Hand-over after the visit to the teaching-aids distributor.

Their schools want a tracked robot kit that pupils from ten years up build, program, take apart and rebuild, also as a wheeled vehicle. They expect to sell 50,000 a year.

**Size.** At most 220 mm long, 200 wide and 140 high, and 1 kg with its cells. It carries 0.2 kg on top: a phone or some toy bricks.

**Driving.** Indoors, on tables, hard floors and thin carpet, dusty but dry. It should reach 0.3 m/s, climb a 15° ramp, turn on the spot and cross door strips 10 mm high. A programmed metre should come out within 20 mm. Pupils will hold the tracks still with the motors on, and that must not break it.

**Sensing.** It must notice a wall 2 m ahead and follow a black line on a white floor.

**Supply.** 9 V nominal, from household cells, disposable or rechargeable. They must last 45 minutes of driving and be changed without a tool. One button must stop the robot whatever the program does.

**What it must fit**
- The schools' metal building parts: M4 screws, holes on an 8 mm grid.
- Toy bricks with 4.8 mm studs at 8 mm pitch.
- Their plug-in modules, with six-way modular (6P6C) plugs. Besides the robot's own sensors they want to connect three modules at 5 V and three at the supply voltage.
- Their USB leads, which end in a type B plug. Tablets must reach it by radio.

**Building.** Pupils use a hex key, a small spanner and a screwdriver. Teachers want the controller's electronics to be visible, but out of reach of fingers.

The designer's answer:

**What the tracks have to pull**

I count on 0.85 kg for the robot and 0.2 kg on top, so 1.05 kg, or 10.3 N. The 15° ramp takes 10.3 × sin 15° = 2.7 N, or 1.3 N a track. Turning on the spot drags the tracks sideways. With friction of 0.6, each track needs 0.6 × 10.3 × L / (4 × B), where L is the length on the floor and B the distance between the tracks.

A plain oval track that fills the 220 mm has 172 mm on the floor and needs 1.8 N. I prefer three wheels a side: a drive wheel at the rear, a low idler 120 mm ahead of it, and a nose idler 31.6 mm further forward and up. With the tracks 147 mm apart the turn then takes 1.3 N. The track also meets a 10 mm strip at 45°, where a plain 24 mm radius would meet it at 54°.

**A frame that comes apart**

A folded sheet chassis has fewer pieces, but it can only ever be this robot. I use beams and plates on the schools' grid. Three holes across at 8 mm give a strip 24 mm wide. Two extruded 6063 cross beams, 8 × 24 × 112 mm, have two M4 threads in each end. On each side an angled plate carries both idlers, and a straight plate lapped over it carries the gearmotor. Both are 3 mm 6061.

Two equal T plates, 30 mm apart on brass studs, make a floor for the battery and a deck for the controller. A 48 mm beam hangs from the upper stem and carries the line sensor. An angle bracket above it carries the ultrasonic sensor.

The plates are blanked, but their round holes are drilled. Many lie 1.9 mm from an edge, which is less than the plate's thickness, and a punch would bulge the edge. The beams are sawn from one extruded section. Beams, plates and bracket are anodised.

**Wheels and a track without a tensioner**

All six wheels are moulded acetal with 62 fine teeth, 39.6 mm across. Idlers turn on flanged bronze bushes on a shouldered screw. The nut draws the shoulder against the plate, so the wheel keeps 0.3 mm of play on each side however hard a pupil tightens it.

Each track is one EPDM loop, 30 mm wide, cured in a mould. A sliding tensioner would be one more thing to set wrongly, so the loop is made short. Fitted, it stretches by 9.4 mm in 448 mm, or 2.1 %, and I estimate 9 N of tension. Hardness and length may spread that from 5 to 17 N. The rubber has no cords, so it bends about the middle of its section, 21.9 mm from the axle.

**The drive**

Each side has a 180-size brushed motor, free speed 13,900 rpm. The reduction is 38/15 × (30/12)³ = 39.6, which gives 350 rpm. Three stages would need a gear of about 41 teeth in the slow module, some 21.2 mm across, and a case as high as the plates has 20.8 mm inside. Four stages fit, going back and forth between a fixed pin and the output shaft.

At the rated 0.08 N m a track pulls 0.08 / 0.0219 = 3.7 N, against the 1.3 N that ramp or turn needs.

A held track is the worst case for the teeth. At 0.5 N m, with losses left out and a form factor of 0.3, root stress from the wheel back to the motor is:
- third cluster's pinion, sintered steel: 67 N on 3.5 mm, 127 MPa
- second cluster's pinion, sintered bronze: 27 N on 2.5 mm, 71 MPa
- first cluster's pinion, nylon: 10.7 N on 2.2 mm, 32 MPa
- motor pinion, acetal: 4.2 N on 2 mm, 18 MPa

That sets the materials: plastic where it is fast and light, sintered metal where it is slow and loaded. The nylon has the least in hand. Each bridge is therefore limited to 3.4 A, and a resettable fuse opens about a second into a stall.

The output shaft is 5 mm at the wheel, with a 3 mm tail. The track pulls the wheel with 2 × 9 × sin 84° = 18 N, 14.5 mm outside the gearcase's face. The rear bush answers with 17 N, and the step to the tail sees 17 × 8.9 = 151 N mm, or 57 MPa, from the track alone. With the tightest track it is about 108 MPa, reversing each turn, at a sharp corner. This is why I don't choose a harder rubber.

Gearcase, cover and encoder cover are moulded in glass-filled nylon, with brass M4 inserts in the gearcase. A nine-slot disc on the rotor gives 9 × 39.6 = 356 pulses a wheel turn, or 0.39 mm of travel each.

**Supply, controller and sensors**

A 9 V block holds about 0.5 Ah. With both motors at their rated 0.75 A it lasts 20 minutes at best. Six rechargeable AA cells of 2 Ah last 80, before the electronics take their share. Their holder sits on hook-and-loop tape between the T plates, and lifts and slides out rearward.

The controller's clear polycarbonate case holds two boards. The main one carries a type B USB socket and the radio. Ten modular sockets stand along its sides: four at battery voltage and six at 5 V, of which the two sensors take two. The on/off button works a flip-flop that cuts the battery from bridges, ports and converter, so no program can overrule it.

An infrared distance sensor struggles at 2 m, so I use ultrasound. Two reflective infrared heads watch the line. Flat cables run from both sensors to the rear sockets on one side. Two six-wire ribbons run from the controller's front round the battery to the encoders, and carry motor current too.

**Building and service**

Gearmotors and controller come assembled. The pupil bolts the lower T plate and studs to the middle beam and adds side plates, front beam, gearmotors and wheels. The upper T plate, mast, sensors and controller follow. Battery and plugs go in next, and the tracks are stretched on last. In a wheeled build the gearmotor moves to the angled plate's sloping arm, where a 10 mm hole clears its nose.

**Check against the brief**

- Volume of 50,000: not shown yet. The processes suit it, but the plates' 160 drilled holes a robot make 8 million a year; drilling and curing times have to be worked out.
- Size: met, 199.6 × 177 × 125 mm with the tracks unstretched and without the phone holder, which has to keep within the 140 mm. Fitted, they add 3 mm of length and lift the robot by 1.5 mm, which the heights below leave out.
- Mass: about 850 g estimated without support rollers and phone holder, to be weighed with them.
- 0.2 kg on top: met for pull, not met yet for a phone. Bricks clip on, but nothing holds a phone, and one laid on the lid covers the stop button. The kit needs a phone holder that keeps the button free; its shape has to be worked out, and its grip and the robot's balance on the ramp have to be tested.
- 0.3 m/s: to be tested. Free it runs 0.80 m/s; at an estimated 180 rpm under rated load, 0.41.
- Ramp and turn: met on pull; grip to be tested on tables, hard floors and thin carpet.
- 10 mm strips: not met yet. The line sensor clears the floor by 12.4 mm. But no wheel supports the track between low idler and drive wheel. A strip there can push it up by 10 mm, and its inner face, 4.2 mm up, then rubs on the side plates, 12 mm up. Each side needs support rollers there to hold the track off the plates; their number and places have to be worked out, and they add parts and weight.
- A metre within 20 mm: to be tested. The pulses are fine enough, but tracks slip and rubber stretches.
- Held tracks: to be tested, the nylon pinion first.
- Wall at 2 m: to be tested. The beam's axis is 113 mm up, so low blocks may be missed.
- Black line: to be tested. 12.4 mm is far for such heads.
- 9 V: met with disposable cells, 6 × 1.5 V; rechargeable ones give 7.2 V. Cells changed without a tool: met, the holder slides out by hand. 45 minutes: to be tested with both kinds.
- Stop button: met, as long as nothing lies over it; with a phone on the lid it isn't, until the holder is there.
- Bricks and USB: met, with 4.8 mm studs 8 mm apart and a type B socket. Radio: to be tested with the schools' tablets. M4 grid: met for the most part. The T plate's two outermost stem rows lie 56 and 64 mm from the middle of its bar; at 60 and 68 mm they would stand 4 mm off the grid, and the mast would hang only 2.6 mm behind the front beam instead of 6.6 mm. On the angled plate's sloping arm two rows of three keep 8 mm steps, but stand 1.4 mm off the long arm's grid one way and 1.9 mm the other, and the gearmotor's pair follows the slope. Whether the schools' parts must span both arms is still to be asked of the distributor: on the grid, the front beam's lower hole would come within 0.7 mm of a gearmotor hole instead of 2.4 mm. Modules: met, with four free sockets of each voltage.
- Rebuilding with wheels: not met yet. The motor mount is there, but the kit holds no tyres or castor. The moved shafts lie 25.9 + 12 = 38 mm above the plates' lower edge, too high for tyres on drive wheels of 19.8 mm radius, so two larger wheels with tyres and a castor must be added. Front beam and mast stand where the gearmotors go and need other places in that build. These places and the sizes of wheels and castor have to be worked out.
- Hand tools and repeated rebuilding, which wears the threads in the beams: to be tested with pupils.
- Electronics visible and covered: met for the controller, whose clear lid leaves no free hole wider than 3.5 mm; the two sensor boards are bare.

Three weak spots stay open: the shaft's tail under a tight track, the spread of track tension, and thin webs in the angled plate: 0.95 mm beside the nose axle and 0.5 mm between two holes. The sharp corner can double the tail's 108 MPa, so it must be rounded, and its fatigue worked out with the gears' load added. Limits for the loop's hardness and length, and the webs' strength, are to be settled too. The gearcase is closed but not sealed, so fine dust will get in over time; gears and encoder must be run in dust before release.

The phone holder, the rollers and the parts for the wheeled build aren't in the model below yet, and they hold up its release.

design.py (build123d, millimetres) builds the pieces and their assembly, and ends with product, the parts list, where each made piece names the folder of its shop programs. Part 1 of 3:

FILE: design.py
"""Tracked educational robot kit, built as a tank: two encoder gearmotors, a frame of anodised beams and plates, a cased controller and two sensors.

The robot drives toward -y, so +x is its left. y = 0 lies at the low front axle.
"""

import functools
import math

from build123d import *


# ---------------------------------------------------------------- building system
GRID = 8
PITCH = 2 * GRID
M4, M4_PITCH = 4, 0.7
BUTTON_HEAD, BUTTON_SOCKET = (7.6, 2.2, 0.35, 3.2, 3.8), (2.5, 1.4)  # ISO 7380 M4: across, high, rim, flat top, radius of the dome; key, depth
HOLE = 4.2  # clears M4
STRIP = 24  # width of beams, plates and bracket
PLATE_T = 3
PLATE_R = 1.5
SLOT_BULGE = 7.5
BEAM_T = 8
CROSS_BEAM_L = 112
MAST_L = 48
BEAM_EDGE_R = 0.4
PORT_D = 3.3  # screw port, the core size of M4
PORT_TAP = 8.5
GROOVE_MOUTH, GROOVE_LEAD, GROOVE_DEPTH = 4.6, 1, 6
GROOVE_CREST, GROOVE_ROOT, GROOVE_RIB = 3.4, 4.1, M4_PITCH  # ribs that take an M4 screw: a crest of one wall faces a root of the other
ARM_ANGLE = 45
ARM_MITRE = GRID * math.tan(math.radians(ARM_ANGLE / 2))
ARM_EYE = 5 * GRID - ARM_MITRE  # from the low axle to the large hole
ARM_EYE_D = 10
ARM_NOSE = ARM_EYE + GRID
ARM_KNEE_R = 5
LONG_ARM = 4 * PITCH
STRAIGHT_L = 88
STRAIGHT_COLUMNS = (4, 12, 20, 36, 52, 68, 76, 84)
T_BAR = 104
T_STEM = 72
T_TAB = 32
T_STEM_ROWS = (24, 40, 56, 64)
T_STEM_SINGLE = 48
T_MAST_ROW = T_STEM_ROWS[2]
T_BAR_COLUMNS = (8, 24, 40, 48)
BRACKET_LEG, BRACKET_T, BRACKET_R = 26, 2, 0.8
BRACKET_ROWS = (6, 14, 22)
STUD_L, STUD_AF, STUD_TIP, STUD_TAP = 30, 6, 6, 8
NUT_AF, NUT_H = 7, 3.2  # ISO 4032 M4
TIGHT = 0.99  # a moulded bore over the bush or pin pressed into it; a flange or a blind hole keeps each in place

# ---------------------------------------------------------------- wheels and tracks
WHEEL_TEETH = 62  # MXL, 2.032 pitch
WHEEL_R = 19.8
WHEEL_W = 8
WHEEL_RIM_R = 17.8
WHEEL_WEB = 2
WHEEL_TUBE_R = 3.3
WHEEL_RIB = 1.4
WHEEL_CORE_AT, WHEEL_CORE_D = 6.9, 1.8
WHEEL_GROOVE = (0.8, 1.3, 0.65)  # floor, mouth, depth
BUSH_D, BUSH_L, BUSH_FLANGE, BUSH_FLANGE_T, BUSH_PROUD = 8, 4, 10, 1, 0.2
BUSH_BORE = 5
BUSH_CHAMFER = 0.2
SPACER_D, SPACER_L, SPACER_BORE = 7, 10, 5.2
AXLE_D, AXLE_L, AXLE_TIP = BUSH_BORE - 0.1, 19, 7  # the axle screw's plain shoulder and its M4 end
AXLE_HOLE = 4.1  # close and without a chamfer, as a seat for that shoulder
IDLER_PLAY = (AXLE_L - SPACER_L - WHEEL_W) / 2 - BUSH_PROUD  # on each side
HUB_D, HUB_L, HUB_WEB, HUB_RECESS = 9, 6, 2, 7
TRACK_W = 30
BAND_T = 1.8
TREAD_H = 2.4
TREADS = 31
TREAD_SHIFT = 2.2  # how far the middle of a bar leads its ends
TREAD_FOOT, TREAD_TOP = 9.4, 6.6
# Half of a bar, as (across, height): its bevelled end, a low step, the large pad, a groove and the middle ridge.
TREAD_ROWS = [(14.6, -0.1), (12.3, 1.5), (10.3, 1.5), (10, TREAD_H), (4.5, TREAD_H), (4.2, 1.9), (1.7, 1.9), (1.4, TREAD_H)]
LUG_H, LUG_GAP = 4.7, 0.5
LUG_FOOT, LUG_TOP = (7.4, 6.5), (3.4, 2.4)  # along, across
BELT_TOOTH = (1.05, 0.65, 0.5)  # foot, tip, height
BELT_STRETCH = 1.5  # the toothed rib is drawn this far into the wheels: fitted, the loop is 2.1 % longer and, at 70 Shore A, pulls with 9 N
BAND_AREA, RIB_AREA = TRACK_W * BAND_T, WHEEL_W * BELT_STRETCH
# The rubber has no cords, so its pitch line is the middle of its section: on the wheels, and as moulded.
BELT_PITCH_R = WHEEL_R + (BAND_AREA * (BELT_STRETCH + BAND_T / 2) + RIB_AREA * BELT_STRETCH / 2) / (BAND_AREA + RIB_AREA)
MOULDED_PITCH_R = BELT_PITCH_R - BELT_STRETCH

# ---------------------------------------------------------------- where things stand
AXLE_Z = WHEEL_R + BAND_T + TREAD_H
DRIVE_Y = 120
INNER_X = CROSS_BEAM_L / 2
LAP_X = INNER_X + PLATE_T
OUTER_X = LAP_X + PLATE_T
WHEEL_X = LAP_X + SPACER_L + IDLER_PLAY + BUSH_PROUD + WHEEL_W / 2
AXLE_HEAD_X = LAP_X + AXLE_L
STRAIGHT_Y = 12
MID_Y = 56
STUD_X = 3 * PITCH
FLOOR_Z = AXLE_Z + GRID + BEAM_T / 2  # underside of the lower T plate
STUD_Z = FLOOR_Z + PLATE_T
DECK_Z = STUD_Z + STUD_L
DECK_TOP = DECK_Z + PLATE_T
MAST_Y = MID_Y - T_MAST_ROW
MAST_FOOT = DECK_Z - MAST_L
BRACKET_Y = MAST_Y - BRACKET_ROWS[2]
SONAR_Z = DECK_TOP + BRACKET_ROWS[2]

# ---------------------------------------------------------------- gearmotor: x runs rearward from the output shaft, z outward from the mounting face
BOX_FRONT, BOX_REAR, BOX_H = -30.5, 12, 24
BOX_SEAM, BOX_DEPTH, BOX_WALL, BOX_R = -15, -21, 1.6, 1
BOX_DRAFT, WINDOW_DRAFT = 0.6, 4
MOUNT_X = -24
SIDE_INSERT_X, SIDE_INSERT_Z = (-GRID, GRID), -4
INSERT_D, INSERT_L, SIDE_INSERT_L = 5, 6, 3.6
INSERT_PAD, SIDE_PAD_Y = 3.8, 8.25
SIDE_HOLE_L, SIDE_CAP_Y, SIDE_CAP, OUTPUT_ROOM = 5.7, 5.3, 2.9, 16.3  # behind each side insert, blind room for an M4 x 8 through a plate
BAFFLE_X, BAFFLE_LIP_Y, BAFFLE_LIP_Z = (-26.4, -24.9), 6, -15.8  # a wall between the gears and the light barrier
BOX_SCREWS = [(x, s * y) for x, y in ((-5.25, 9.3), (9, 9)) for s in (1, -1)]
BOX_SCREW_SEAT, BOX_SCREW_FLOOR = -19.6, -9
TAPPING_D, TAPPING_L, TAPPING_PILOT, TAPPING_CLEAR, TAPPING_BOSS, TAPPING_SINK = 2.2, 9.5, 1.8, 2.5, 4.4, 4.7
SLOW_MODULE, SLOW_PINION, SLOW_GEAR, SLOW_SHIFT = 0.5, 12, 30, 0.3
FAST_MODULE, FAST_PINION, FAST_GEAR, FAST_SHIFT = 0.4, 15, 38, 0.15
BACKLASH, GEAR_BORE_PLAY = 0.1, 0.03
PIN_X = -SLOW_MODULE * (SLOW_PINION + SLOW_GEAR) / 2
MOTOR_X = PIN_X - FAST_MODULE * (FAST_PINION + FAST_GEAR) / 2
PIN_D, PIN_L, PIN_TOP, PIN_BOSS, PIN_BOSS_Z = 2, 18, -0.9, 4.6, -2.9
OUTPUT_GEAR_Z = (-3.3, -6.8)
OUTPUT_GEAR_W = OUTPUT_GEAR_Z[0] - OUTPUT_GEAR_Z[1]
THIRD_Z = (-3.1, -7.3, -9.8)  # a cluster's pinion end, step and gear face
SECOND_Z = (-7, -10.3, -12.5)
FIRST_Z = (-10, -13, -15)
PINION_Z = (-12.8, -15.7)
GEAR_END_PLAY = 0.2
SHAFT_D, SHAFT_AF, SHAFT_END, SHAFT_FLAT_FROM = 5, 4, 13, 3.5  # two flats
SHOULDER_D, SHOULDER_L = 6, 0.5  # the gear is pressed against it, and it takes a pull on the wheel to the front bush
TAIL_D, TAIL_END = 3, -18
SHAFT_SCREW, SHAFT_TAP, SHAFT_DRILL, SHAFT_CORE = 2.5, 7, 9, 2.05
SHAFT_CHAMFER = 0.3
FRONT_BUSH = (7, 5, 9, 1)  # outside, length, flange, flange thickness
REAR_BUSH = (4.5, 6)  # outside, length
BUSH_PLAY = 0.04
NOSE_D = 9.8
COLLAR_L, COLLAR_T, COLLAR_GAP = 8, 1.4, 0.2
CAN_D, CAN_FLATS, CAN_L, CAN_CAP = 20.4, 15.4, 32, 4.5  # 180-size motor
CAN_BOSS, CAN_BOSS_H, CAN_SCREW_Y, CAN_TAB_Y, CAN_TAB_L = 6.1, 1.6, 6.2, 6.6, 2
ROTOR_D, ROTOR_L = 2, 9
DISC_R, DISC_SLOT_R, DISC_SLOTS, DISC_HUB = 7.5, 5.5, 9, 4.4  # the shut middle covers the pinion
DISC_Z = (-15.9, -16.3, -17.3)  # hub end and the two faces
BARRIER, BARRIER_GAP, BARRIER_FLOOR, BARRIER_Z = (4, 5.5, 4), 3, 1.3, -16.5
ENCODER_Z = -10.7  # middle of the encoder board and of its cover
ENCODER_BOARD, ENCODER_T = (20.4, 17.8), 1
ENCODER_SCREWS, ENCODER_PILOT_L = [(s * 7.5, -1.6) for s in (1, -1)], 5
ENCODER_COVER, ENCODER_COVER_H, ENCODER_WALL = (23.2, 20.6), 4, 1.2
ENCODER_SOCKET_AT = 5.4
MOTOR_WIRE_PADS = [(x, -7) for x in (-5, 5)]
DRIVE_ANGLE = 3 * 360 / WHEEL_TEETH

# ---------------------------------------------------------------- controller: about the middle of the deck
CASE_HALF = [(16.5, -50.5), (19, -48), (32.6, -47.3), (34, -45.9), (34, 50.5), (32, 52.5)]
CASE_WALL, CASE_DRAFT = 1.5, 1
BOARD_T = 1.6
MAIN_Z = 3.8  # underside of the main board, above the deck
BASE_H = MAIN_Z + BOARD_T - 0.1
LID_GAP = 0.3
LID_Z = MAIN_Z + BOARD_T + LID_GAP
LID_H = 18.6
ROOF_HALF = [(36, -5), (36, 10.6), (31, 14.3), (16, LID_H)]
ROOF_SIDE = [(-53, -5), (-53, 11.3), (-39, 20.7), (49.2, 20.7), (54, 15.9), (54, -5)]
SPINE = 17.2
BAY_END = 30.9
WING = [(33, -44), (44, -27), (44, 27), (33, 44)]
WING_T, WING_X = 3, 5 * GRID
CASE_SCREWS = [(s * x, y) for x, y in ((13, -38.5), (11.5, 45.5)) for s in (1, -1)]
CASE_SCREW_SEAT, CASE_PILOT_L, BASE_BOSS = 2.2, 7.5, 7.4
BASE_RIBS_X, BASE_RIBS_Y, BASE_RIB, BASE_RIB_H, BASE_BEARER = (-11, 11), (-15, 15), 1.2, 0.7, 25
PORT_PITCH, PORT_FIRST, PORT_X, PORT_WINDOW = 15, -37.5, 33.4, 13.6
PORT_Y = [PORT_FIRST + k * PORT_PITCH for k in range(5)]
MOTOR_PORT_X, MOTOR_PORT_Y = 7.2, -50.2
REAR_PORT_Y = 40.5
WELL_Y, WELL_DEPTH = 19, 5.3
WELL_TOP = [(7, -17), (15, -8), (11.5, 12), (6, 14.5)]
WELL_FLOOR = [(6.75, -9.75), (9.75, -6.75), (9.75, 6.75), (6.75, 9.75)]  # clears the corners of a 2 x 2 toy brick, 15.8 square
BUTTON_Y, BUTTON_D, BUTTON_FLANGE, BUTTON_WALL, BUTTON_TRAVEL = -18, 12.6, 15.4, 1.2, 0.25
BUTTON_PLAY = 0.7  # over its flange, so that no stack of boards, headers and lid holds the switch down
DISH, DISH_DEPTH = [(4, -13.5), (8.5, -10), (9, 8), (4, 11)], 1
SCOOP, SCOOP_DEPTH = [(10, -47), (10, -39), (7, -35.5)], 0.5  # a shallow panel over the brow
BRICK_D, BRICK_H, BRICK_ROWS = 4.8, 1.7, (40, 48)  # toy-brick studs at 8 pitch
VENT_X, VENT_Y, VENT_PITCH, VENTS, VENT = 22, 40, 4, 4, (8.5, 1.5)
CHEEK = [(20.5, 20), (20.5, 11.5), (25, 7), (30, 7.5), (31.5, 12), (31.5, 20)]  # facet in each front corner
RESET_AT, MIC_AT, BUZZER_AT, PINHOLE, RESET_HOLE = (11.5, -27), (10, -2), (-9, -3), 2, 3.5
RING_BOARD, RING_BOARD_Y, RING_R = (31.6, 68), 1, 11.5
HEADER_Y = (-27, 33)
KEEPER_X, KEEPER_Y, KEEPER_T, KEEPER_GAP = 14.3, (-30, 30), 1.2, 0.3  # ribs in the lid that keep the ring board on its sockets
BOARD_SOCKET_H, BOARD_HEADER_H, HEADER_PIN, HEADER_GRIP = 6.4, 2, 0.5, 0.04
RING_Z = MAIN_Z + BOARD_T + BOARD_SOCKET_H + BOARD_HEADER_H
TACT, TACT_BODY, TACT_H, TACT_STEM = 6, 3.5, 5, 3.5

# ---------------------------------------------------------------- sensors, sockets, battery
SONAR_HALF = [(11.5, -4.5, 1.5), (18.5, 7.5, 1), (28, 7.5, 3), (28, 31, 3)]
CAN_AT, SONAR_CAN_D, SONAR_CAN_L, SONAR_MESH_D = (16, 19), 16, 12, 12.8
SONAR_JACK_Y, SONAR_PINS_Y = 11, 8.2
LINE_FRONT, LINE_REAR, LINE_R = -32, 16, 3
LINE_HEAD_AT, LINE_HEAD = (5.8, -25.5), (5.8, 10.2, 7)  # TCRT5000
LINE_JACK_Y = 18.7
JACK = (13.2, 14.2, 12.7)  # 6P6C modular jack: wide, deep, high
JACK_MOUTH, JACK_FLOOR, JACK_DEPTH = (9.8, 6.8), 1.8, 11
UPRIGHT_JACK = (13.2, 17, 14)
PLUG = (9.65, 14, 6.6)  # 6P6C modular plug
PH_SOCKET, PH_MOUTH, PH_PLUG_L, PH_GRIP = (13.9, 7.6, 4.8), (12.4, 4.6, 3.4), 6.8, 0.04  # six ways at 2.0 pitch
USB = (12, 16.3, 11)  # USB type B
POWER_JACK, POWER_AXIS_Z, POWER_DEPTH = (10, 13, 11), 6.5, 9  # barrel 5.5 x 2.1
POWER_GRIP, POWER_GRIP_L, POWER_GAP = 7.6, 18, 0.5
POWER_BOOT_Y = -POWER_GAP - POWER_GRIP / 2 - 1
LEAD_L = 2.9
# Holes of each soldered part about its own origin: (x, y, diameter), leads in the order of their numbers.
LEADS = {
    "jack": [(1.02 * (2.5 - k), 10.84 - 2.54 * (k % 2), 0.9) for k in range(6)],  # 6P6C with pegs 12 apart, as MJEA-660
    "upright jack": [(1.27 * (2.5 - k), 2.54 * (k % 2), 0.9) for k in range(6)],  # 6P6C with pegs 10.16 apart
    "motor socket": [(2 * (k - 2.5), 6.25, 0.8) for k in range(6)],
    "row": [(2 * (k - 2.5), 0, 0.8) for k in range(6)],
    "usb": [(1.25, 15, 0.9), (-1.25, 15, 0.9), (-1.25, 13, 0.9), (1.25, 13, 0.9), (6, 10.3, 2.3), (-6, 10.3, 2.3)],
    "power jack": [(0, 12, 3), (0, 6, 2.3), (-4.5, 5, 2.5), (4.5, 5, 2.5)],  # pin, sleeve and the two feet of the shield, as PJ-063AH
    "tact": [(x, y, 1) for y in (2.25, -2.25) for x in (-3.25, 3.25)],
    "transducer": [(0, 5, 1), (0, -5, 1)],
    "microphone": [(-0.95, 1, 0.65), (0.95, 1, 0.65)],
    "spare pins": [(2.54 * k, 0, 1) for k in (-1, 0, 1)],
    "line head": [(x, y, 1) for y in (2.75, -2.75) for x in (-1.27, 1.27)],  # anode, cathode, collector, emitter
}
PEGS = {
    "jack": [(x, 6, 2.3) for x in (-6, 6)],
    "upright jack": [(x, 8.89, 3.25) for x in (-5.08, 5.08)],
    "power jack": [(0, 3, 1.6)],
    "line head": [(-1.9, 0, 2.5), (1.9, 0, 2.5), (-2.45, 4.65, 1)],  # two clips and a keying peg
}
HOLDER, HOLDER_WALL, HOLDER_FLOOR = (57, 95, 16), 1.5, 2
TAPE = (20, 40, 1)  # hooks on the floor plate and loops under the holder, as mated
CELL_D, CELL_L, CELL_PIP, CELL_PITCH = 14.3, 50.3, 1.2, 15.3  # IEC R6
CELL_FIN_L = 10
CONTACT_T, CONTACT_PIP, CONTACT_GRIP = 0.4, 0.3, 0.2

LOW = (Align.CENTER, Align.CENTER, Align.MIN)
HIGH = (Align.CENTER, Align.CENTER, Align.MAX)
FRONT_LOW = (Align.CENTER, Align.MIN, Align.MIN)
SIDES = (1, -1)


# ================================================================ helpers
def both_sides(half):
    """A closed outline from its +x half."""
    return [*half, *[(-x, *rest) for x, *rest in reversed(half)]]


def outline(points):
    """A face from corners (x, y) or (x, y, radius)."""
    with BuildSketch(mode=Mode.PRIVATE) as sketch:
        corners = [p[:2] for p in points]
        clockwise = sum(a[0] * b[1] - a[1] * b[0] for a, b in zip(corners, corners[1:] + corners[:1])) < 0
        Polygon(*(corners[::-1] if clockwise else corners), align=None)
        for x, y, *radius in points:
            if radius and radius[0]:
                fillet(sketch.vertices().sort_by_distance((x, y, 0))[0], radius[0])
    return sketch.sketch


def grown(half, by=0.0):
    """A symmetric face from its +x half, with its edges moved outward."""
    with BuildSketch(mode=Mode.PRIVATE) as shape:
        add(outline(both_sides(half)))
        if by:
            offset(amount=by, kind=Kind.INTERSECTION)
    return shape.sketch


def on_arm(along, across=0):
    """A place on the angled plate's short arm, from the low axle."""
    c, s = math.cos(math.radians(ARM_ANGLE)), math.sin(math.radians(ARM_ANGLE))
    return (-along * c + across * s, along * s + across * c)


NOSE = on_arm(ARM_NOSE)
FRONT_BEAM_Y, FRONT_BEAM_UP = on_arm(ARM_EYE - GRID, GRID)  # the front beam's upper screw


def board_holes(parts):
    """Where the leads and pegs of [(kind, place)] pass through a board: (x, y, diameter)."""
    return [(*tuple((place * Pos(x, y)).position)[:2], d) for kind, place in parts for x, y, d in LEADS[kind] + PEGS.get(kind, [])]


def board(face, thickness, holes):
    with BuildPart() as bare:
        with BuildSketch():
            add(face)
            for x, y, d in holes:
                with Locations((x, y)):
                    Circle(d / 2, mode=Mode.SUBTRACT)
        extrude(amount=thickness)
    return bare.part


def legs(kind, up=1.0):
    """The leads and pegs under a soldered part."""
    with BuildPart(mode=Mode.PRIVATE) as pins:
        for holes, play, top in ((LEADS[kind], 0.3, up), (PEGS.get(kind, []), 0.1, 0)):
            for x, y, d in holes:
                with Locations((x, y, top)):
                    Cylinder((d - play) / 2, LEAD_L + top, align=HIGH)
    return pins.part


# ================================================================ frame
def beam_section():
    """Corners of the extruded section, across (y) and up (z); the groove opens upward."""
    top, floor = BEAM_T / 2, BEAM_T / 2 - GROOVE_DEPTH
    ribs = int((GROOVE_DEPTH - GROOVE_LEAD) / GROOVE_RIB)
    rim = [(GROOVE_MOUTH / 2, top - GROOVE_LEAD + 0.2), (GROOVE_MOUTH / 2, top), (STRIP / 2, top, BEAM_EDGE_R), (STRIP / 2, -top, BEAM_EDGE_R)]
    one, other = ([(widths[k % 2] / 2, floor + k * GROOVE_RIB / 2) for k in range(2 * ribs)] + rim for widths in ((GROOVE_ROOT, GROOVE_CREST), (GROOVE_CREST, GROOVE_ROOT)))
    return one + [(-y, *rest) for y, *rest in reversed(other)]


def beam_holes(length):
    return [(x - length / 2, y) for y in (-GRID, GRID) for x in range(GRID, length, PITCH)]


def beam(length):
    with BuildPart() as bar:
        with BuildSketch(Plane.YZ):
            add(outline(beam_section()))
            with GridLocations(PITCH, 0, 2, 1):
                Circle(PORT_D / 2, mode=Mode.SUBTRACT)
        extrude(amount=length / 2, both=True)
        for side in SIDES:
            with BuildSketch(Plane.YZ.offset(side * length / 2)):
                with GridLocations(PITCH, 0, 2, 1):
                    Circle(M4 / 2)
            extrude(amount=-side * PORT_TAP, mode=Mode.SUBTRACT)
        with Locations(*beam_holes(length)):
            Cylinder(HOLE / 2, BEAM_T, mode=Mode.SUBTRACT)
    return bar.part


def make_cross_beam():
    return beam(CROSS_BEAM_L)


def make_mast_beam():
    return beam(MAST_L)


def plate(corners, holes, bulges=(), eyes=(), axles=()):
    """A blanked plate: corners, M4 holes, the x of each bulge of its middle slot, large holes, axle holes."""
    with BuildPart() as blank:
        with BuildSketch():
            add(outline(corners))
            if bulges:
                with Locations(((bulges[0] + bulges[-1]) / 2, 0)):
                    SlotCenterToCenter(bulges[-1] - bulges[0], HOLE, mode=Mode.SUBTRACT)
            for places, d in ((holes, HOLE), ([(x, 0) for x in bulges], SLOT_BULGE), (eyes, ARM_EYE_D), (axles, AXLE_HOLE)):
                if places:
                    with Locations(*places):
                        Circle(d / 2, mode=Mode.SUBTRACT)
        extrude(amount=PLATE_T)
    return blank.part


def angled_plate_layout():
    half, end = STRIP / 2, LONG_ARM + GRID / 2
    knee = half * math.tan(math.radians(ARM_ANGLE / 2))
    tip_r = half - 0.01
    corners = [(-knee, -half, ARM_KNEE_R), (end, -half, PLATE_R), (end, half, PLATE_R), (knee, half, ARM_KNEE_R),
               (*on_arm(ARM_EYE + half, half), tip_r), (*on_arm(ARM_EYE + half, -half), tip_r)]
    holes = [(x, y) for x in range(0, LONG_ARM + 1, PITCH) for y in (-GRID, GRID)] + [(LONG_ARM, 0)]
    slant = GRID * math.sin(math.radians(ARM_ANGLE))
    holes += [on_arm(ARM_EYE - GRID - k * slant, s * (GRID - k * slant)) for k in range(3) for s in SIDES]  # an upright and a level row of three
    holes += [on_arm(ARM_EYE + MOUNT_X, s * GRID) for s in SIDES]  # takes a gearmotor in the wheeled builds
    return dict(corners=corners, holes=holes, bulges=list(range(GRID, LONG_ARM, PITCH)), eyes=[on_arm(ARM_EYE)], axles=[(0, 0), NOSE])


def straight_plate_layout():
    corners = [(0, -STRIP / 2, PLATE_R), (STRAIGHT_L, -STRIP / 2, PLATE_R), (STRAIGHT_L, STRIP / 2, PLATE_R), (0, STRIP / 2, PLATE_R)]
    holes = [(x, y) for x in STRAIGHT_COLUMNS for y in (-GRID, GRID)] + [(STRAIGHT_COLUMNS[0], 0), (STRAIGHT_COLUMNS[-1], 0)]
    return dict(corners=corners, holes=holes, bulges=list(range(STRAIGHT_COLUMNS[1], STRAIGHT_COLUMNS[-1], PITCH)))


def t_plate_layout():
    half, three = STRIP / 2, (-GRID, 0, GRID)
    corners = both_sides([(x, y, PLATE_R) for x, y in ((half, -T_STEM), (half, -half), (T_BAR / 2, -half), (T_BAR / 2, half), (half, half), (half, T_TAB))])
    holes = [(x, -y) for y in (*T_STEM_ROWS, -T_STEM_ROWS[0]) for x in three] + [(0, -T_STEM_SINGLE)]
    holes += [(s * x, y) for x in T_BAR_COLUMNS for s in SIDES for y in three]
    return dict(corners=corners, holes=holes)


def make_angled_plate():
    return plate(**angled_plate_layout())


def make_straight_plate():
    return plate(**straight_plate_layout())


def make_t_plate():
    return plate(**t_plate_layout())


def bracket_section():
    edge = BEAM_EDGE_R
    return [(0, 0, BRACKET_R), (BRACKET_LEG, 0, edge), (BRACKET_LEG, BRACKET_T, edge), (BRACKET_T, BRACKET_T, edge), (BRACKET_T, BRACKET_LEG, edge), (0, BRACKET_LEG, edge)]


def make_sensor_bracket():
    with BuildPart() as bracket:
        with BuildSketch(Plane.YZ):
            add(outline(bracket_section()))
        extrude(amount=STRIP / 2, both=True)
        for leg, way in ((Plane.XY, 1), (Plane.XZ, -1)):
            with BuildSketch(leg):
                with Locations(*[(x, row) for x in (-GRID, 0, GRID) for row in BRACKET_ROWS]):
                    Circle(HOLE / 2)
            extrude(amount=way * BRACKET_T, mode=Mode.SUBTRACT)
    return bracket.part


# ================================================================ running gear
WHEEL_HOLES = [(x * GRID, y * GRID) for x in range(-2, 3) for y in range(-2, 3) if 0 < x * x + y * y <= 4]


@functools.cache
def wheel_pockets():
    """The cored room in the +z face, between rim, tubes and hub."""
    with BuildSketch(mode=Mode.PRIVATE) as pockets:
        Circle(WHEEL_RIM_R)
        with Locations(*WHEEL_HOLES):
            Circle(WHEEL_TUBE_R, mode=Mode.SUBTRACT)
        Rectangle(2 * GRID + WHEEL_RIB, 2 * GRID + WHEEL_RIB, mode=Mode.SUBTRACT)
        with PolarLocations(0, 2, angular_range=180):
            Rectangle(4 * GRID, WHEEL_RIB, mode=Mode.SUBTRACT)
        fillet(pockets.vertices(), 0.5)
        with PolarLocations(WHEEL_CORE_AT, 4, 45):
            Circle(WHEEL_CORE_D / 2)
    with BuildPart(mode=Mode.PRIVATE) as room:
        extrude(Plane.XY.offset(WHEEL_WEB / 2) * pockets.sketch, (WHEEL_W - WHEEL_WEB) / 2, dir=(0, 0, 1))
    return room.part


@functools.cache
def wheel_blank():
    floor, mouth, depth = WHEEL_GROOVE
    with BuildPart(mode=Mode.PRIVATE) as wheel:
        with BuildSketch():
            Circle(WHEEL_R)
            with PolarLocations(WHEEL_R, WHEEL_TEETH):
                Polygon((-depth, -floor / 2), (0, -mouth / 2), (0, mouth / 2), (-depth, floor / 2), align=None, mode=Mode.SUBTRACT)
            with Locations(*WHEEL_HOLES):
                Circle(HOLE / 2, mode=Mode.SUBTRACT)
        extrude(amount=WHEEL_W / 2, both=True)
        with Locations(Rot(0, 0, 0), Rot(180, 0, 0)):
            add(wheel_pockets(), mode=Mode.SUBTRACT)
    return wheel.part


def make_idler_wheel():
    with BuildPart() as wheel:
        add(wheel_blank())
        Cylinder(TIGHT * BUSH_D / 2, WHEEL_W, mode=Mode.SUBTRACT)
        with Locations((0, 0, WHEEL_W / 2), (0, 0, -WHEEL_W / 2)):
            Cylinder(BUSH_FLANGE / 2 + 0.1, 2 * (BUSH_FLANGE_T - BUSH_PROUD), mode=Mode.SUBTRACT)
    return wheel.part


def make_axle_screw():
    """A button head on a plain shoulder: the nut draws the shoulder against the plate, and the wheel keeps its play."""
    with BuildPart() as screw:
        add(make_button_screw(AXLE_L + AXLE_TIP))
        Cylinder(AXLE_D / 2, AXLE_L, align=HIGH)
    return screw.part


def flatted(d, across):
    """A round with two flats, toward +y and -y."""
    with BuildSketch(mode=Mode.PRIVATE) as section:
        Circle(d / 2)
        Rectangle(2 * d, across, mode=Mode.INTERSECT)
    return section.sketch


HUB_SEAT = LAP_X + SHAFT_END - WHEEL_X  # where the shaft's end bears in the drive wheel


def make_drive_wheel():
    with BuildPart() as wheel:
        add(wheel_blank())
        with BuildSketch(Plane.XY.offset(-WHEEL_W / 2)):
            Circle(HUB_D / 2)
        extrude(amount=-HUB_L, taper=1)
        extrude(Plane.XY.offset(HUB_SEAT) * flatted(SHAFT_D + 0.1, SHAFT_AF + 0.1), -WHEEL_W - HUB_L, mode=Mode.SUBTRACT)
        with Locations((0, 0, -WHEEL_W / 2 - HUB_L)):
            Cone(SHAFT_D / 2 + 0.45, SHAFT_AF / 2, 0.95, align=LOW, mode=Mode.SUBTRACT)  # lead-in
        with Locations((0, 0, HUB_SEAT + HUB_WEB)):
            Cone(HUB_RECESS / 2, HUB_RECESS / 2 + 0.1, WHEEL_W / 2, align=LOW, mode=Mode.SUBTRACT)
        Cylinder(SHAFT_SCREW / 2 + 0.15, WHEEL_W, mode=Mode.SUBTRACT)
    return wheel.part


# The track's own x and y are the robot's y and z, from the low axle. It is walked anticlockwise from the rearmost point.
TRACK_WHEELS = [(DRIVE_Y, 0), NOSE, (0, 0)]
TOP_RUN_ANGLE = 90 - math.degrees(math.atan2(NOSE[1], DRIVE_Y - NOSE[0]))
TRACK_WRAPS = [(TRACK_WHEELS[0], 0, TOP_RUN_ANGLE), (NOSE, TOP_RUN_ANGLE, 270 - ARM_ANGLE), ((0, 0), 270 - ARM_ANGLE, 270), (TRACK_WHEELS[0], 270, 360)]
TRACK_RUNS = sum(math.dist(a, b) for a, b in zip(TRACK_WHEELS, TRACK_WHEELS[1:] + TRACK_WHEELS[:1]))
TRACK_L = TRACK_RUNS + 2 * math.pi * MOULDED_PITCH_R
BELT_TEETH = WHEEL_TEETH + round(TRACK_RUNS / (2 * math.pi * BELT_PITCH_R / WHEEL_TEETH))  # 206: once it is stretched on, they have the wheels' pitch


def on_track(run, r):
    """The point at a distance along the pitch line as moulded, at radius r from the wheels' centres."""
    run %= TRACK_L
    for (centre, start, end), (after, _, _) in zip(TRACK_WRAPS, TRACK_WRAPS[1:] + TRACK_WRAPS[:1]):
        wrap, straight = math.radians(end - start) * MOULDED_PITCH_R, math.dist(centre, after)
        if run <= wrap + straight + 1e-9:
            angle, share = math.radians(start) + min(run, wrap) / MOULDED_PITCH_R, max(run - wrap, 0) / (straight or 1)
            return (centre[0] + share * (after[0] - centre[0]) + r * math.cos(angle), centre[1] + share * (after[1] - centre[1]) + r * math.sin(angle))
        run -= wrap + straight


def idler_angle(centre):
    """Turns an idler so that one of its grooves takes the belt's tooth in the middle of its wrap."""
    middle = next((start + end) / 2 for c, start, end in TRACK_WRAPS if c == centre)
    touch = (centre[0] + WHEEL_R * math.cos(math.radians(middle)), centre[1] + WHEEL_R * math.sin(math.radians(middle)))
    x, y = min((on_track(k * TRACK_L / BELT_TEETH, WHEEL_R) for k in range(BELT_TEETH)), key=lambda p: math.dist(p, touch))
    return math.degrees(math.atan2(y - centre[1], x - centre[0])) % (360 / WHEEL_TEETH) + 360 / WHEEL_TEETH


def track_loop(r):
    with BuildSketch(mode=Mode.PRIVATE) as loop:
        Polygon(*TRACK_WHEELS, align=None)
        offset(amount=r)
    return loop.sketch


def track_rib(run, rows, root):
    """A bar or lug lofted across the track through rows (z, shift, foot, top, radius of the top); its foot is sunk into the band to radius root."""
    wires = []
    for z, shift, foot, top, r in rows:
        corners = ((-foot / 2, root), (foot / 2, root), (top / 2, r), (-top / 2, r))
        wires.append(Wire.make_polygon([(*on_track(run + shift + along, radius), z) for along, radius in corners]))
    return Solid.make_loft(wires, ruled=True)


@functools.cache
def make_track():
    back = WHEEL_R + BAND_T
    end, middle, sunk = TREAD_ROWS[1][0], TREAD_ROWS[-1][0], 0.8
    width = lambda height: TREAD_FOOT - (TREAD_FOOT - TREAD_TOP) * height / TREAD_H
    bar = [(z, TREAD_SHIFT * max(end - z, 0) / (end - middle), width(-sunk), width(height), back + height) for z, height in TREAD_ROWS]
    bar += [(-z, *rest) for z, *rest in reversed(bar)]
    inner, tip = WHEEL_W / 2 + LUG_GAP, WHEEL_R - LUG_H
    lug = [(inner, 0, LUG_FOOT[0] + 1, LUG_FOOT[0], WHEEL_R + 0.3), (inner + 0.5, 0, LUG_FOOT[0] + 1, LUG_TOP[0], tip),
           (inner + 0.5 + LUG_TOP[1], 0, LUG_FOOT[0] + 1, LUG_TOP[0], tip), (inner + LUG_FOOT[1], 0, LUG_FOOT[0] + 1, LUG_FOOT[0], WHEEL_R + 0.3)]
    runs = [(k + 0.5) * TRACK_L / TREADS for k in range(TREADS)]
    (base, crest, high), land = BELT_TOOTH, WHEEL_R - BELT_STRETCH
    with BuildPart() as track:
        with BuildSketch():
            add(track_loop(back))
            add(track_loop(WHEEL_R), mode=Mode.SUBTRACT)
        extrude(amount=TRACK_W / 2, both=True)
        with BuildSketch():  # the rib that carries the teeth
            add(track_loop(back))
            add(track_loop(land), mode=Mode.SUBTRACT)
        extrude(amount=WHEEL_W / 2, both=True)
        teeth = [Face(Wire.make_polygon([(*on_track(k * TRACK_L / BELT_TEETH + along, r), -WHEEL_W / 2) for along, r in
                                         ((-base / 2 - 0.04, land + 0.1), (base / 2 + 0.04, land + 0.1), (crest / 2, land - high), (-crest / 2, land - high))])) for k in range(BELT_TEETH)]
        extrude(teeth, WHEEL_W, dir=(0, 0, 1))
        add([track_rib(run, bar, back - sunk) for run in runs])
        add([track_rib(run + TREAD_SHIFT, [(s * z, *rest) for z, *rest in lug], WHEEL_R + sunk) for run in runs for s in SIDES])
    return track.part


# ================================================================ gearmotor
@functools.cache
def gear_section(module, teeth, shift):
    """Involute teeth of 20 degrees, one of them centred on +x."""
    pressure, pitch_r = math.radians(20), module * teeth / 2
    base, root, tip = pitch_r * math.cos(pressure), pitch_r + module * (shift - 1.25), pitch_r + module * (shift + 1)
    involute = lambda a: math.tan(a) - a
    half = lambda r: (module * (math.pi / 2 + 2 * shift * math.tan(pressure)) - BACKLASH / 2) / (2 * pitch_r) + involute(pressure) - involute(math.acos(min(base / r, 1)))
    at = lambda r, a: (r * math.cos(a), r * math.sin(a))
    foot, step = root + 0.2 * module, 2 * math.pi / teeth  # the root is rounded within the tip clearance
    start = max(base, foot)
    flank = (start, (start + tip) / 2, tip)
    with BuildLine(mode=Mode.PRIVATE) as tooth:
        ThreePointArc(*[at(r, -half(r)) for r in flank])
        ThreePointArc(*[at(tip, k * half(tip)) for k in (-1, 0, 1)])
        ThreePointArc(*[at(r, half(r)) for r in reversed(flank)])
        if start > foot:
            Line(at(foot, -half(start)), at(start, -half(start)))
            Line(at(start, half(start)), at(foot, half(start)))
        ThreePointArc(at(foot, half(start)), at(root, step / 2), at(foot, step - half(start)))
    with BuildSketch(mode=Mode.PRIVATE) as section:
        add(Face(Wire([edge.rotate(Axis.Z, k * 360 / teeth) for k in range(teeth) for edge in tooth.edges()])))
    return section.sketch


def cluster(levels, gear, bore):
    """A pinion on a gear; the gear's free face lies on z = 0."""
    end, step, face = levels
    with BuildPart() as wheel:
        extrude(gear_section(*gear), step - face, dir=(0, 0, 1))
        extrude(Plane.XY.offset(step - face) * gear_section(SLOW_MODULE, SLOW_PINION, SLOW_SHIFT), end - step, dir=(0, 0, 1))
        Cylinder(bore / 2, end - face, align=LOW, mode=Mode.SUBTRACT)
    return wheel.part


def make_first_cluster_gear():
    return cluster(FIRST_Z, (FAST_MODULE, FAST_GEAR, -FAST_SHIFT), PIN_D + 0.1)


def make_second_cluster_gear():
    return cluster(SECOND_Z, (SLOW_MODULE, SLOW_GEAR, -SLOW_SHIFT), TAIL_D + GEAR_BORE_PLAY)


def make_third_cluster_gear():
    return cluster(THIRD_Z, (SLOW_MODULE, SLOW_GEAR, -SLOW_SHIFT), PIN_D + GEAR_BORE_PLAY)


def output_gear_bore():
    """Tight on the shaft's round, with a little room at its flats."""
    return flatted(SHAFT_D - 0.03, SHAFT_AF + 0.02)


def make_output_gear():
    with BuildPart() as gear:
        extrude(gear_section(SLOW_MODULE, SLOW_GEAR, -SLOW_SHIFT), OUTPUT_GEAR_W, dir=(0, 0, 1))
        extrude(output_gear_bore(), OUTPUT_GEAR_W, mode=Mode.SUBTRACT)
    return gear.part


def make_motor_pinion():
    width = PINION_Z[0] - PINION_Z[1]
    with BuildPart() as pinion:
        extrude(gear_section(FAST_MODULE, FAST_PINION, FAST_SHIFT), width, dir=(0, 0, 1))
        Cylinder(ROTOR_D / 2 - 0.03, width, align=LOW, mode=Mode.SUBTRACT)
    return pinion.part


def make_encoder_disc():
    hub, face, back = DISC_Z
    spread = math.tan(math.pi / DISC_SLOTS / 2)
    with BuildPart() as disc:
        with BuildSketch():
            Circle(DISC_R)
            with PolarLocations(0, DISC_SLOTS, 180 / DISC_SLOTS):
                Polygon(*[(r, s * r * spread) for r, s in ((DISC_SLOT_R, -1), (DISC_R + 1, -1), (DISC_R + 1, 1), (DISC_SLOT_R, 1))], align=None, mode=Mode.SUBTRACT)
        extrude(amount=face - back)
        Cylinder(DISC_HUB / 2, hub - back, align=LOW)
        Cylinder(ROTOR_D / 2 - 0.03, hub - back, align=LOW, mode=Mode.SUBTRACT)
    return disc.part


def make_output_shaft():
    r, tail, c, (seat, step) = SHAFT_D / 2, TAIL_D / 2, SHAFT_CHAMFER, OUTPUT_GEAR_Z
    front = seat + SHOULDER_L
    with BuildPart() as shaft:
        with BuildSketch(Plane.XZ):
            Polygon((0, TAIL_END), (tail - c, TAIL_END), (tail, TAIL_END + c), (tail, step), (r - c, step), (r, step + c),
                    (r, seat), (SHOULDER_D / 2, seat), (SHOULDER_D / 2, front), (r, front), (r, SHAFT_END - c), (r - c, SHAFT_END),
                    (SHAFT_SCREW / 2, SHAFT_END), (SHAFT_SCREW / 2, SHAFT_END - SHAFT_TAP), (SHAFT_CORE / 2, SHAFT_END - SHAFT_TAP), (SHAFT_CORE / 2, SHAFT_END - SHAFT_DRILL),
                    (0, SHAFT_END - SHAFT_DRILL - 0.3 * SHAFT_CORE), align=None)
        revolve(axis=Axis.Z)
        for start, end in ((step, seat), (SHAFT_FLAT_FROM, SHAFT_END)):  # flats for the gear and the wheel
            with Locations((0, 0, start)), PolarLocations(0, 2), Locations((0, SHAFT_AF / 2)):
                Box(SHAFT_D, SHAFT_D, end - start, align=FRONT_LOW, mode=Mode.SUBTRACT)
    return shaft.part


def box_plan(inset=0.0):
    r = BOX_R if not inset else 0.6
    return outline([(x, y, r) for x, y in ((BOX_FRONT + inset, inset - BOX_H / 2), (BOX_REAR - inset, inset - BOX_H / 2), (BOX_REAR - inset, BOX_H / 2 - inset), (BOX_FRONT + inset, BOX_H / 2 - inset))])


def pad(x0, x1, y0, y1, z0, z1, draft=BOX_DRAFT):
    """A drafted block that grows from z0 to z1."""
    with BuildPart(mode=Mode.PRIVATE) as block:
        with BuildSketch(Plane.XY.offset(z0)):
            with Locations(((x0 + x1) / 2, (y0 + y1) / 2)):
                Rectangle(abs(x1 - x0), abs(y1 - y0))
        extrude(amount=z1 - z0, taper=draft)
    return block.part


def post(x, y, d, z0, z1):
    """A drafted round that grows from z0 to z1, where it is d across."""
    root = d / 2 + abs(z1 - z0) * math.tan(math.radians(BOX_DRAFT))
    return Solid.make_cone(root, d / 2, abs(z1 - z0), Plane((x, y, z0), z_dir=(0, 0, z1 - z0)))


def gearcase_side_holes(way, reach=1.0):
    """The blind holes that a side core forms: way is 1 or -1 for the inserts of a long side, 0 for the encoder's screws."""
    if not way:
        return [Solid.make_cylinder(TAPPING_PILOT / 2, ENCODER_PILOT_L + reach, Plane((BOX_FRONT + ENCODER_PILOT_L, x, ENCODER_Z + y), z_dir=(-1, 0, 0))) for x, y in ENCODER_SCREWS]
    seat, r = -SIDE_INSERT_L - 0.1, HOLE / 2
    with BuildPart(mode=Mode.PRIVATE) as hole:
        with BuildSketch(Plane.XZ):
            Polygon((0, -SIDE_HOLE_L), (r - 0.5, -SIDE_HOLE_L), (r, 0.5 - SIDE_HOLE_L), (r, seat - 0.4), (INSERT_D / 2, seat), (INSERT_D / 2, reach), (0, reach), align=None)
        revolve(axis=Axis.Z)
    return [Plane((x, way * BOX_H / 2, SIDE_INSERT_Z), z_dir=(0, way, 0)) * hole.part.solid() for x in SIDE_INSERT_X]


def barrier_window():
    """The way through the gearcase's front wall for the light barrier"""
    return pad(BOX_FRONT - 30, BOX_FRONT + BOX_WALL + 0.5, -BARRIER[0] / 2 - 0.6, BARRIER[0] / 2 + 0.6, BOX_SEAM, BARRIER_Z + BARRIER[1] / 2 + 0.4, WINDOW_DRAFT)


@functools.cache
def gearcase_room():
    """All that the core forms inside the gearcase"""
    edge = BOX_H / 2
    with BuildPart(mode=Mode.PRIVATE) as caps:  # they shut the side inserts' holes, and keep clear of the output gear
        add([pad(x - SIDE_CAP, x + SIDE_CAP, s * SIDE_CAP_Y, s * edge, 0, SIDE_INSERT_Z - SIDE_CAP) for x in SIDE_INSERT_X for s in SIDES])
        add(post(0, 0, OUTPUT_ROOM, BOX_SEAM, 0), mode=Mode.SUBTRACT)
    with BuildPart(mode=Mode.PRIVATE) as room:
        extrude(Plane.XY.offset(BOX_SEAM) * box_plan(BOX_WALL), -BOX_SEAM - BOX_WALL, taper=BOX_DRAFT)
        add([caps.part, pad(*BAFFLE_X, -edge, edge, 0, BOX_SEAM)], mode=Mode.SUBTRACT)
        for s in SIDES:
            add(pad(BOX_FRONT, MOUNT_X + INSERT_PAD, s * (GRID - INSERT_PAD), s * edge, 0, -INSERT_L - BOX_WALL), mode=Mode.SUBTRACT)
            add(pad(BOX_FRONT, BOX_FRONT + ENCODER_PILOT_L + 1.2, s * (ENCODER_SCREWS[0][0] - TAPPING_BOSS / 2), s * edge, 0, BOX_SEAM), mode=Mode.SUBTRACT)
            for x in SIDE_INSERT_X:
                add(pad(x - INSERT_PAD, x + INSERT_PAD, s * SIDE_PAD_Y, s * edge, 0, SIDE_INSERT_Z - INSERT_PAD), mode=Mode.SUBTRACT)
        for x, y in BOX_SCREWS:
            add(post(x, y, TAPPING_BOSS, 0, BOX_SEAM), mode=Mode.SUBTRACT)
            add(pad(x - TAPPING_BOSS / 2 + 0.3, x + TAPPING_BOSS / 2 - 0.3, y, math.copysign(edge, y), 0, BOX_SEAM), mode=Mode.SUBTRACT)
            if x > 0:
                add(pad(x, BOX_REAR, math.copysign(abs(y) - TAPPING_BOSS / 2 + 0.3, y), math.copysign(edge, y), 0, BOX_SEAM), mode=Mode.SUBTRACT)
        add(post(PIN_X, 0, PIN_BOSS, 0, PIN_BOSS_Z), mode=Mode.SUBTRACT)
        with Locations(*[(x, y, BOX_SEAM) for x, y in BOX_SCREWS]):
            Cylinder(TAPPING_PILOT / 2, BOX_SCREW_FLOOR - BOX_SEAM, align=LOW)
        with Locations((PIN_X, 0, PIN_TOP)):
            Cylinder(TIGHT * PIN_D / 2, PIN_TOP - PIN_BOSS_Z, align=HIGH)
        add(barrier_window())
    return room.part


def make_gearcase():
    nose = FRONT_BUSH[1] - FRONT_BUSH[3] - BOX_WALL
    with BuildPart() as case:
        extrude(Plane.XY.offset(BOX_SEAM) * box_plan(), -BOX_SEAM, taper=BOX_DRAFT)
        add(post(0, 0, NOSE_D, 0, nose))
        add(gearcase_room(), mode=Mode.SUBTRACT)
        add(pad(BAFFLE_X[0] + 0.2, BAFFLE_X[1] - 0.2, -BAFFLE_LIP_Y, BAFFLE_LIP_Y, BOX_SEAM, BAFFLE_LIP_Z))  # the baffle's lip reaches down to the disc
        with Locations((0, 0, nose)):
            Cylinder(TIGHT * FRONT_BUSH[0] / 2, nose + BOX_WALL, align=HIGH, mode=Mode.SUBTRACT)
        with Locations(*[(MOUNT_X, s * GRID) for s in SIDES]):
            Cylinder(INSERT_D / 2, INSERT_L + 0.2, align=HIGH, mode=Mode.SUBTRACT)
        add([hole for way in (1, -1, 0) for hole in gearcase_side_holes(way)], mode=Mode.SUBTRACT)
    return case.part


def can_section(grow=0.0):
    with BuildSketch(mode=Mode.PRIVATE) as section:
        Circle(CAN_D / 2 + grow)
        Rectangle(CAN_FLATS + 2 * grow, 2 * CAN_D, mode=Mode.INTERSECT)
    return section.sketch


REAR_BUSH_Z = SECOND_Z[2] - GEAR_END_PLAY - REAR_BUSH[1]
COVER_BOSS_Z = FIRST_Z[2] - GEAR_END_PLAY

@functools.cache
def gearcase_cover_room():
    """All that the core forms inside the gearcase's cover"""
    floor, edge = BOX_DEPTH + BOX_WALL, BOX_H / 2
    with BuildPart(mode=Mode.PRIVATE) as room:
        extrude(Plane.XY.offset(BOX_SEAM) * box_plan(BOX_WALL), floor - BOX_SEAM, taper=BOX_DRAFT)
        for x, y in BOX_SCREWS:
            add(post(x, y, TAPPING_BOSS + 0.8, BOX_DEPTH, BOX_SEAM), mode=Mode.SUBTRACT)
            if x > 0:
                add(pad(x, BOX_REAR, y, math.copysign(edge, y), BOX_DEPTH, BOX_SEAM), mode=Mode.SUBTRACT)
        add(post(PIN_X, 0, PIN_BOSS, BOX_DEPTH, COVER_BOSS_Z), mode=Mode.SUBTRACT)
        add(post(0, 0, REAR_BUSH[0] + 2.6, BOX_DEPTH, COVER_BOSS_Z - 0.2), mode=Mode.SUBTRACT)
        with Locations((PIN_X, 0, BOX_SEAM)):
            Cylinder(PIN_D / 2 + 0.02, BOX_SEAM - PIN_TOP + PIN_L + 0.4, align=HIGH)
        with Locations((0, 0, BOX_SEAM)):
            Cylinder(TIGHT * REAR_BUSH[0] / 2, BOX_SEAM - REAR_BUSH_Z, align=HIGH)
        with Locations(*[(x, y, BOX_SEAM) for x, y in BOX_SCREWS]):
            Cylinder(TAPPING_CLEAR / 2, BOX_SEAM - BOX_SCREW_SEAT, align=HIGH)
        add(pad(BOX_FRONT - 30, BOX_FRONT + BOX_WALL + 0.5, -BARRIER[0] / 2 - 0.6, BARRIER[0] / 2 + 0.6, BOX_SEAM, floor, WINDOW_DRAFT))
    return room.part


def make_gearcase_cover():
    with BuildPart() as cover:
        extrude(Plane.XY.offset(BOX_SEAM) * box_plan(), BOX_DEPTH - BOX_SEAM, taper=BOX_DRAFT)
        with BuildSketch(Plane.XY.offset(BOX_DEPTH)):  # a collar round the can, open where the wires run
            with Locations((MOTOR_X, 0)):
                add(can_section(COLLAR_GAP + COLLAR_T))
                add(can_section(COLLAR_GAP), mode=Mode.SUBTRACT)
            with Locations((MOTOR_X - CAN_FLATS / 2 + 1, 0)):
                Rectangle(CAN_D, 2 * CAN_D, align=(Align.MAX, Align.CENTER), mode=Mode.SUBTRACT)
        extrude(amount=-COLLAR_L, taper=BOX_DRAFT)
        add(gearcase_cover_room(), mode=Mode.SUBTRACT)
        with Locations((MOTOR_X, 0, BOX_DEPTH)):
            Cylinder(CAN_BOSS / 2 + 0.05, BOX_WALL, align=LOW, mode=Mode.SUBTRACT)
            with GridLocations(0, 2 * CAN_SCREW_Y, 1, 2):
                Cylinder(1.15, BOX_WALL, align=LOW, mode=Mode.SUBTRACT)  # M2
        with Locations(*[(x, y, BOX_SCREW_SEAT) for x, y in BOX_SCREWS]):
            Cylinder(TAPPING_SINK / 2 - 0.1, BOX_SCREW_SEAT - BOX_DEPTH, align=HIGH, mode=Mode.SUBTRACT)
    return cover.part


# The encoder's own z points away from the gearcase, and its y along the gearmotor's z.
ENCODER_RIM_Z = 0.2
ENCODER_TOP = ENCODER_T + ENCODER_COVER_H
PH_UPRIGHT, PH_TAIL = (15.9, 5, 6.6), (0.5, 4.1, 0.25)  # on the lands of B6B-PH-SM4, with its two hold-downs; a solder tail, from the body's middle


def make_encoder_board():
    with BuildSketch(mode=Mode.PRIVATE) as shape:
        RectangleRounded(*ENCODER_BOARD, 1)
    return board(shape.sketch, ENCODER_T, [(x, y, TAPPING_CLEAR) for x, y in ENCODER_SCREWS])


@functools.cache
def encoder_cover_room():
    """The cover's inside, with the notch for the motor's wires"""
    wide, long = ENCODER_COVER
    with BuildPart(mode=Mode.PRIVATE) as room:
        with BuildSketch(Plane.XY.offset(ENCODER_RIM_Z)):
            RectangleRounded(wide - 2 * ENCODER_WALL, long - 2 * ENCODER_WALL, 0.6)
        extrude(amount=ENCODER_TOP - ENCODER_WALL - ENCODER_RIM_Z, taper=BOX_DRAFT)
        for x, y in ENCODER_SCREWS:
            add(post(x, y, TAPPING_BOSS + 0.2, ENCODER_TOP, ENCODER_T), mode=Mode.SUBTRACT)
            add(pad(x, math.copysign(wide / 2, x), y - 1.8, y + 1.8, ENCODER_TOP, ENCODER_T), mode=Mode.SUBTRACT)
        add(pad(-6.5, 6.5, -long / 2 - 30, -long / 2 + 2, ENCODER_RIM_Z, ENCODER_T + 2.2, WINDOW_DRAFT))
    return room.part


def make_encoder_cover():
    with BuildPart() as cover:
        with BuildSketch(Plane.XY.offset(ENCODER_RIM_Z)):
            RectangleRounded(*ENCODER_COVER, 1.6)
        extrude(amount=ENCODER_TOP - ENCODER_RIM_Z, taper=BOX_DRAFT)
        add(encoder_cover_room(), mode=Mode.SUBTRACT)
        with Locations((0, ENCODER_SOCKET_AT, ENCODER_TOP)):
            Box(PH_UPRIGHT[0] + 0.8, PH_UPRIGHT[1] + 0.8, ENCODER_WALL, align=HIGH, mode=Mode.SUBTRACT)
        with Locations(*[(x, y, ENCODER_T) for x, y in ENCODER_SCREWS]):
            Cylinder(TAPPING_CLEAR / 2, ENCODER_COVER_H, align=LOW, mode=Mode.SUBTRACT)
    return cover.part


def make_motor():
    with BuildPart() as motor:
        extrude(can_section(), CAN_CAP - CAN_L)
        fillet(motor.faces().sort_by(Axis.Z)[-1].edges(), 0.9)
        extrude(Plane.XY.offset(CAN_CAP - CAN_L) * can_section(-0.3), -CAN_CAP)  # brush cap
        Cylinder(CAN_BOSS / 2, CAN_BOSS_H, align=LOW)
        with Locations((0, 0, CAN_BOSS_H)):
            Cylinder(ROTOR_D / 2 + 0.02, CAN_L, align=HIGH, mode=Mode.SUBTRACT)
        with Locations((0, 0, -CAN_L)):
            Cylinder(CAN_BOSS / 2, 1.5, align=HIGH)
            with GridLocations(0, 2 * CAN_TAB_Y, 1, 2):
                Box(2, 0.4, CAN_TAB_L, align=HIGH)
        with GridLocations(0, 2 * CAN_SCREW_Y, 1, 2):
            Cylinder(1, 3.5, align=HIGH, mode=Mode.SUBTRACT)  # M2
    return motor.part


def make_motor_shaft():
    # The straight knurl under disc and pinion is drawn plain
    with BuildPart() as shaft:
        with Locations((0, 0, ROTOR_L)):
            Cylinder(ROTOR_D / 2, ROTOR_L + CAN_L - CAN_BOSS_H - 0.1, align=HIGH)
        chamfer(shaft.edges().group_by(Axis.Z)[-1], 0.2)
    return shaft.part


def make_light_barrier():
    with BuildPart() as barrier:
        Box(*BARRIER, align=LOW)
        with Locations((0, 0, BARRIER_FLOOR)):
            Box(BARRIER[0], BARRIER_GAP, BARRIER[2], align=LOW, mode=Mode.SUBTRACT)
    return barrier.part


# ================================================================ controller
def case_plan(inset=0.0):
    return grown(CASE_HALF, -inset)


def roof(inset=0.0):
    """What lies under the lid's facets."""
    with BuildPart(mode=Mode.PRIVATE) as under:
        for plane, points, mode in ((Plane.XZ, both_sides(ROOF_HALF), Mode.ADD), (Plane.YZ, ROOF_SIDE, Mode.INTERSECT)):
            with BuildSketch(plane):
                add(outline(points))
                if inset:
                    offset(amount=-inset, kind=Kind.INTERSECTION)
            extrude(amount=60, both=True, mode=mode)
    return under.part


def lid_hollows(grow=0.0):
    """The well over the ring of lamps and the dish round the button; grown by the wall, they are the same seen from inside."""
    with BuildPart(mode=Mode.PRIVATE) as hollows:
        loft([Pos(0, WELL_Y, LID_H - WELL_DEPTH - grow) * grown(WELL_FLOOR, 0.5 * grow), Pos(0, WELL_Y, LID_H) * grown(WELL_TOP, 1.25 * grow)])
        loft([Pos(0, BUTTON_Y, LID_H - DISH_DEPTH - grow) * grown(DISH, 0.5 * grow - 0.6), Pos(0, BUTTON_Y, LID_H) * grown(DISH, 1.3 * grow)])
    return hollows.part


@functools.cache
def lid_room():
    """All that the core forms in the lid, but for the screws' pilots: its inside and the notches for the plugs."""
    front, rear, side = CASE_HALF[0][1] + CASE_WALL, CASE_HALF[-1][1] - CASE_WALL, CASE_HALF[-2][0] - CASE_WALL
    plan = both_sides([(SPINE - 1.3, front), (SPINE, front + 1.3), (SPINE, BAY_END), (side, BAY_END), (side, rear - 1.1), (side - 1.1, rear)])
    with BuildPart(mode=Mode.PRIVATE) as room:
        extrude(outline(plan), LID_H, taper=CASE_DRAFT)
        add(roof(CASE_WALL), mode=Mode.INTERSECT)
        add(lid_hollows(CASE_WALL), mode=Mode.SUBTRACT)
        keeper_z = RING_Z + BOARD_T + KEEPER_GAP - LID_Z
        add([pad(s * KEEPER_X, s * (SPINE + 0.5), y - KEEPER_T / 2, y + KEEPER_T / 2, LID_H, keeper_z) for s in SIDES for y in KEEPER_Y], mode=Mode.SUBTRACT)
        notches = [((0, front - 10), (2 * MOTOR_PORT_X + PH_SOCKET[0] + 1.4, 22), PH_SOCKET[2]), ((side + 10, REAR_PORT_Y), (24, USB[0] + 2), USB[2]),
                   ((-side - 10, REAR_PORT_Y), (24, POWER_JACK[0] + 2), POWER_JACK[2])]
        for at, size, high in notches:
            with BuildSketch():
                with Locations(at):
                    Rectangle(*size)
            extrude(amount=high + 0.1, taper=3)
    return room.part


def lid_bosses():
    """The four screw bosses"""
    with BuildPart(mode=Mode.PRIVATE) as bosses:
        add([post(x, y, TAPPING_BOSS, LID_H - CASE_WALL + 0.3, -LID_GAP) for x, y in CASE_SCREWS])
        with Locations(*[(x, y, -LID_GAP) for x, y in CASE_SCREWS]):
            Cylinder(TAPPING_PILOT / 2, CASE_PILOT_L, align=LOW, mode=Mode.SUBTRACT)
    return bosses.part


def make_case_lid():
    with BuildPart() as scoop:
        extrude(Plane.XY.offset(LID_H) * grown(SCOOP), -LID_H / 2, taper=CASE_DRAFT)
        add(roof(SCOOP_DEPTH), mode=Mode.SUBTRACT)
    with BuildPart() as lid:
        extrude(case_plan(), LID_H + 1, taper=CASE_DRAFT)
        add(roof(), mode=Mode.INTERSECT)
        add([lid_hollows(), scoop.part], mode=Mode.SUBTRACT)
        add(lid_room(), mode=Mode.SUBTRACT)
        add(lid_bosses())
        with BuildSketch(Plane.XY.offset(LID_H)):  # a bay for each socket, with a fin between two
            with Locations(*[(s * (SPINE + CASE_WALL + 10), y) for s in SIDES for y in PORT_Y]):
                Rectangle(20.4, PORT_WINDOW + 0.4)
        extrude(amount=-LID_H, taper=BOX_DRAFT, mode=Mode.SUBTRACT)
        for s in SIDES:
            with BuildSketch(Plane((0, -46.5, 0), x_dir=(1, 0, 0), z_dir=(0, -1, 0.04))):
                add(outline([(s * x, z) for x, z in CHEEK]))
            extrude(amount=3, mode=Mode.SUBTRACT)
        studs = [((k - 1.5) * GRID, y, LID_H) for k in range(4) for y in BRICK_ROWS]
        studs += [(x * GRID / 2, WELL_Y + y * GRID / 2, LID_H - WELL_DEPTH) for x in SIDES for y in SIDES]
        with Locations(*studs):
            Cylinder(BRICK_D / 2, BRICK_H, align=LOW)
        with BuildSketch(Plane.XY.offset(LID_H)):
            with Locations((0, VENT_Y)), GridLocations(2 * VENT_X, VENT_PITCH, 2, VENTS):
                SlotOverall(*VENT)
            with Locations(MIC_AT, BUZZER_AT):
                Circle(PINHOLE / 2)
            with Locations(RESET_AT):  # a pen's tip reaches the reset switch
                Circle(RESET_HOLE / 2)
            with Locations((0, BUTTON_Y)):
                Circle(BUTTON_D / 2 + 0.25)
        extrude(amount=-6, mode=Mode.SUBTRACT)
    return lid.part
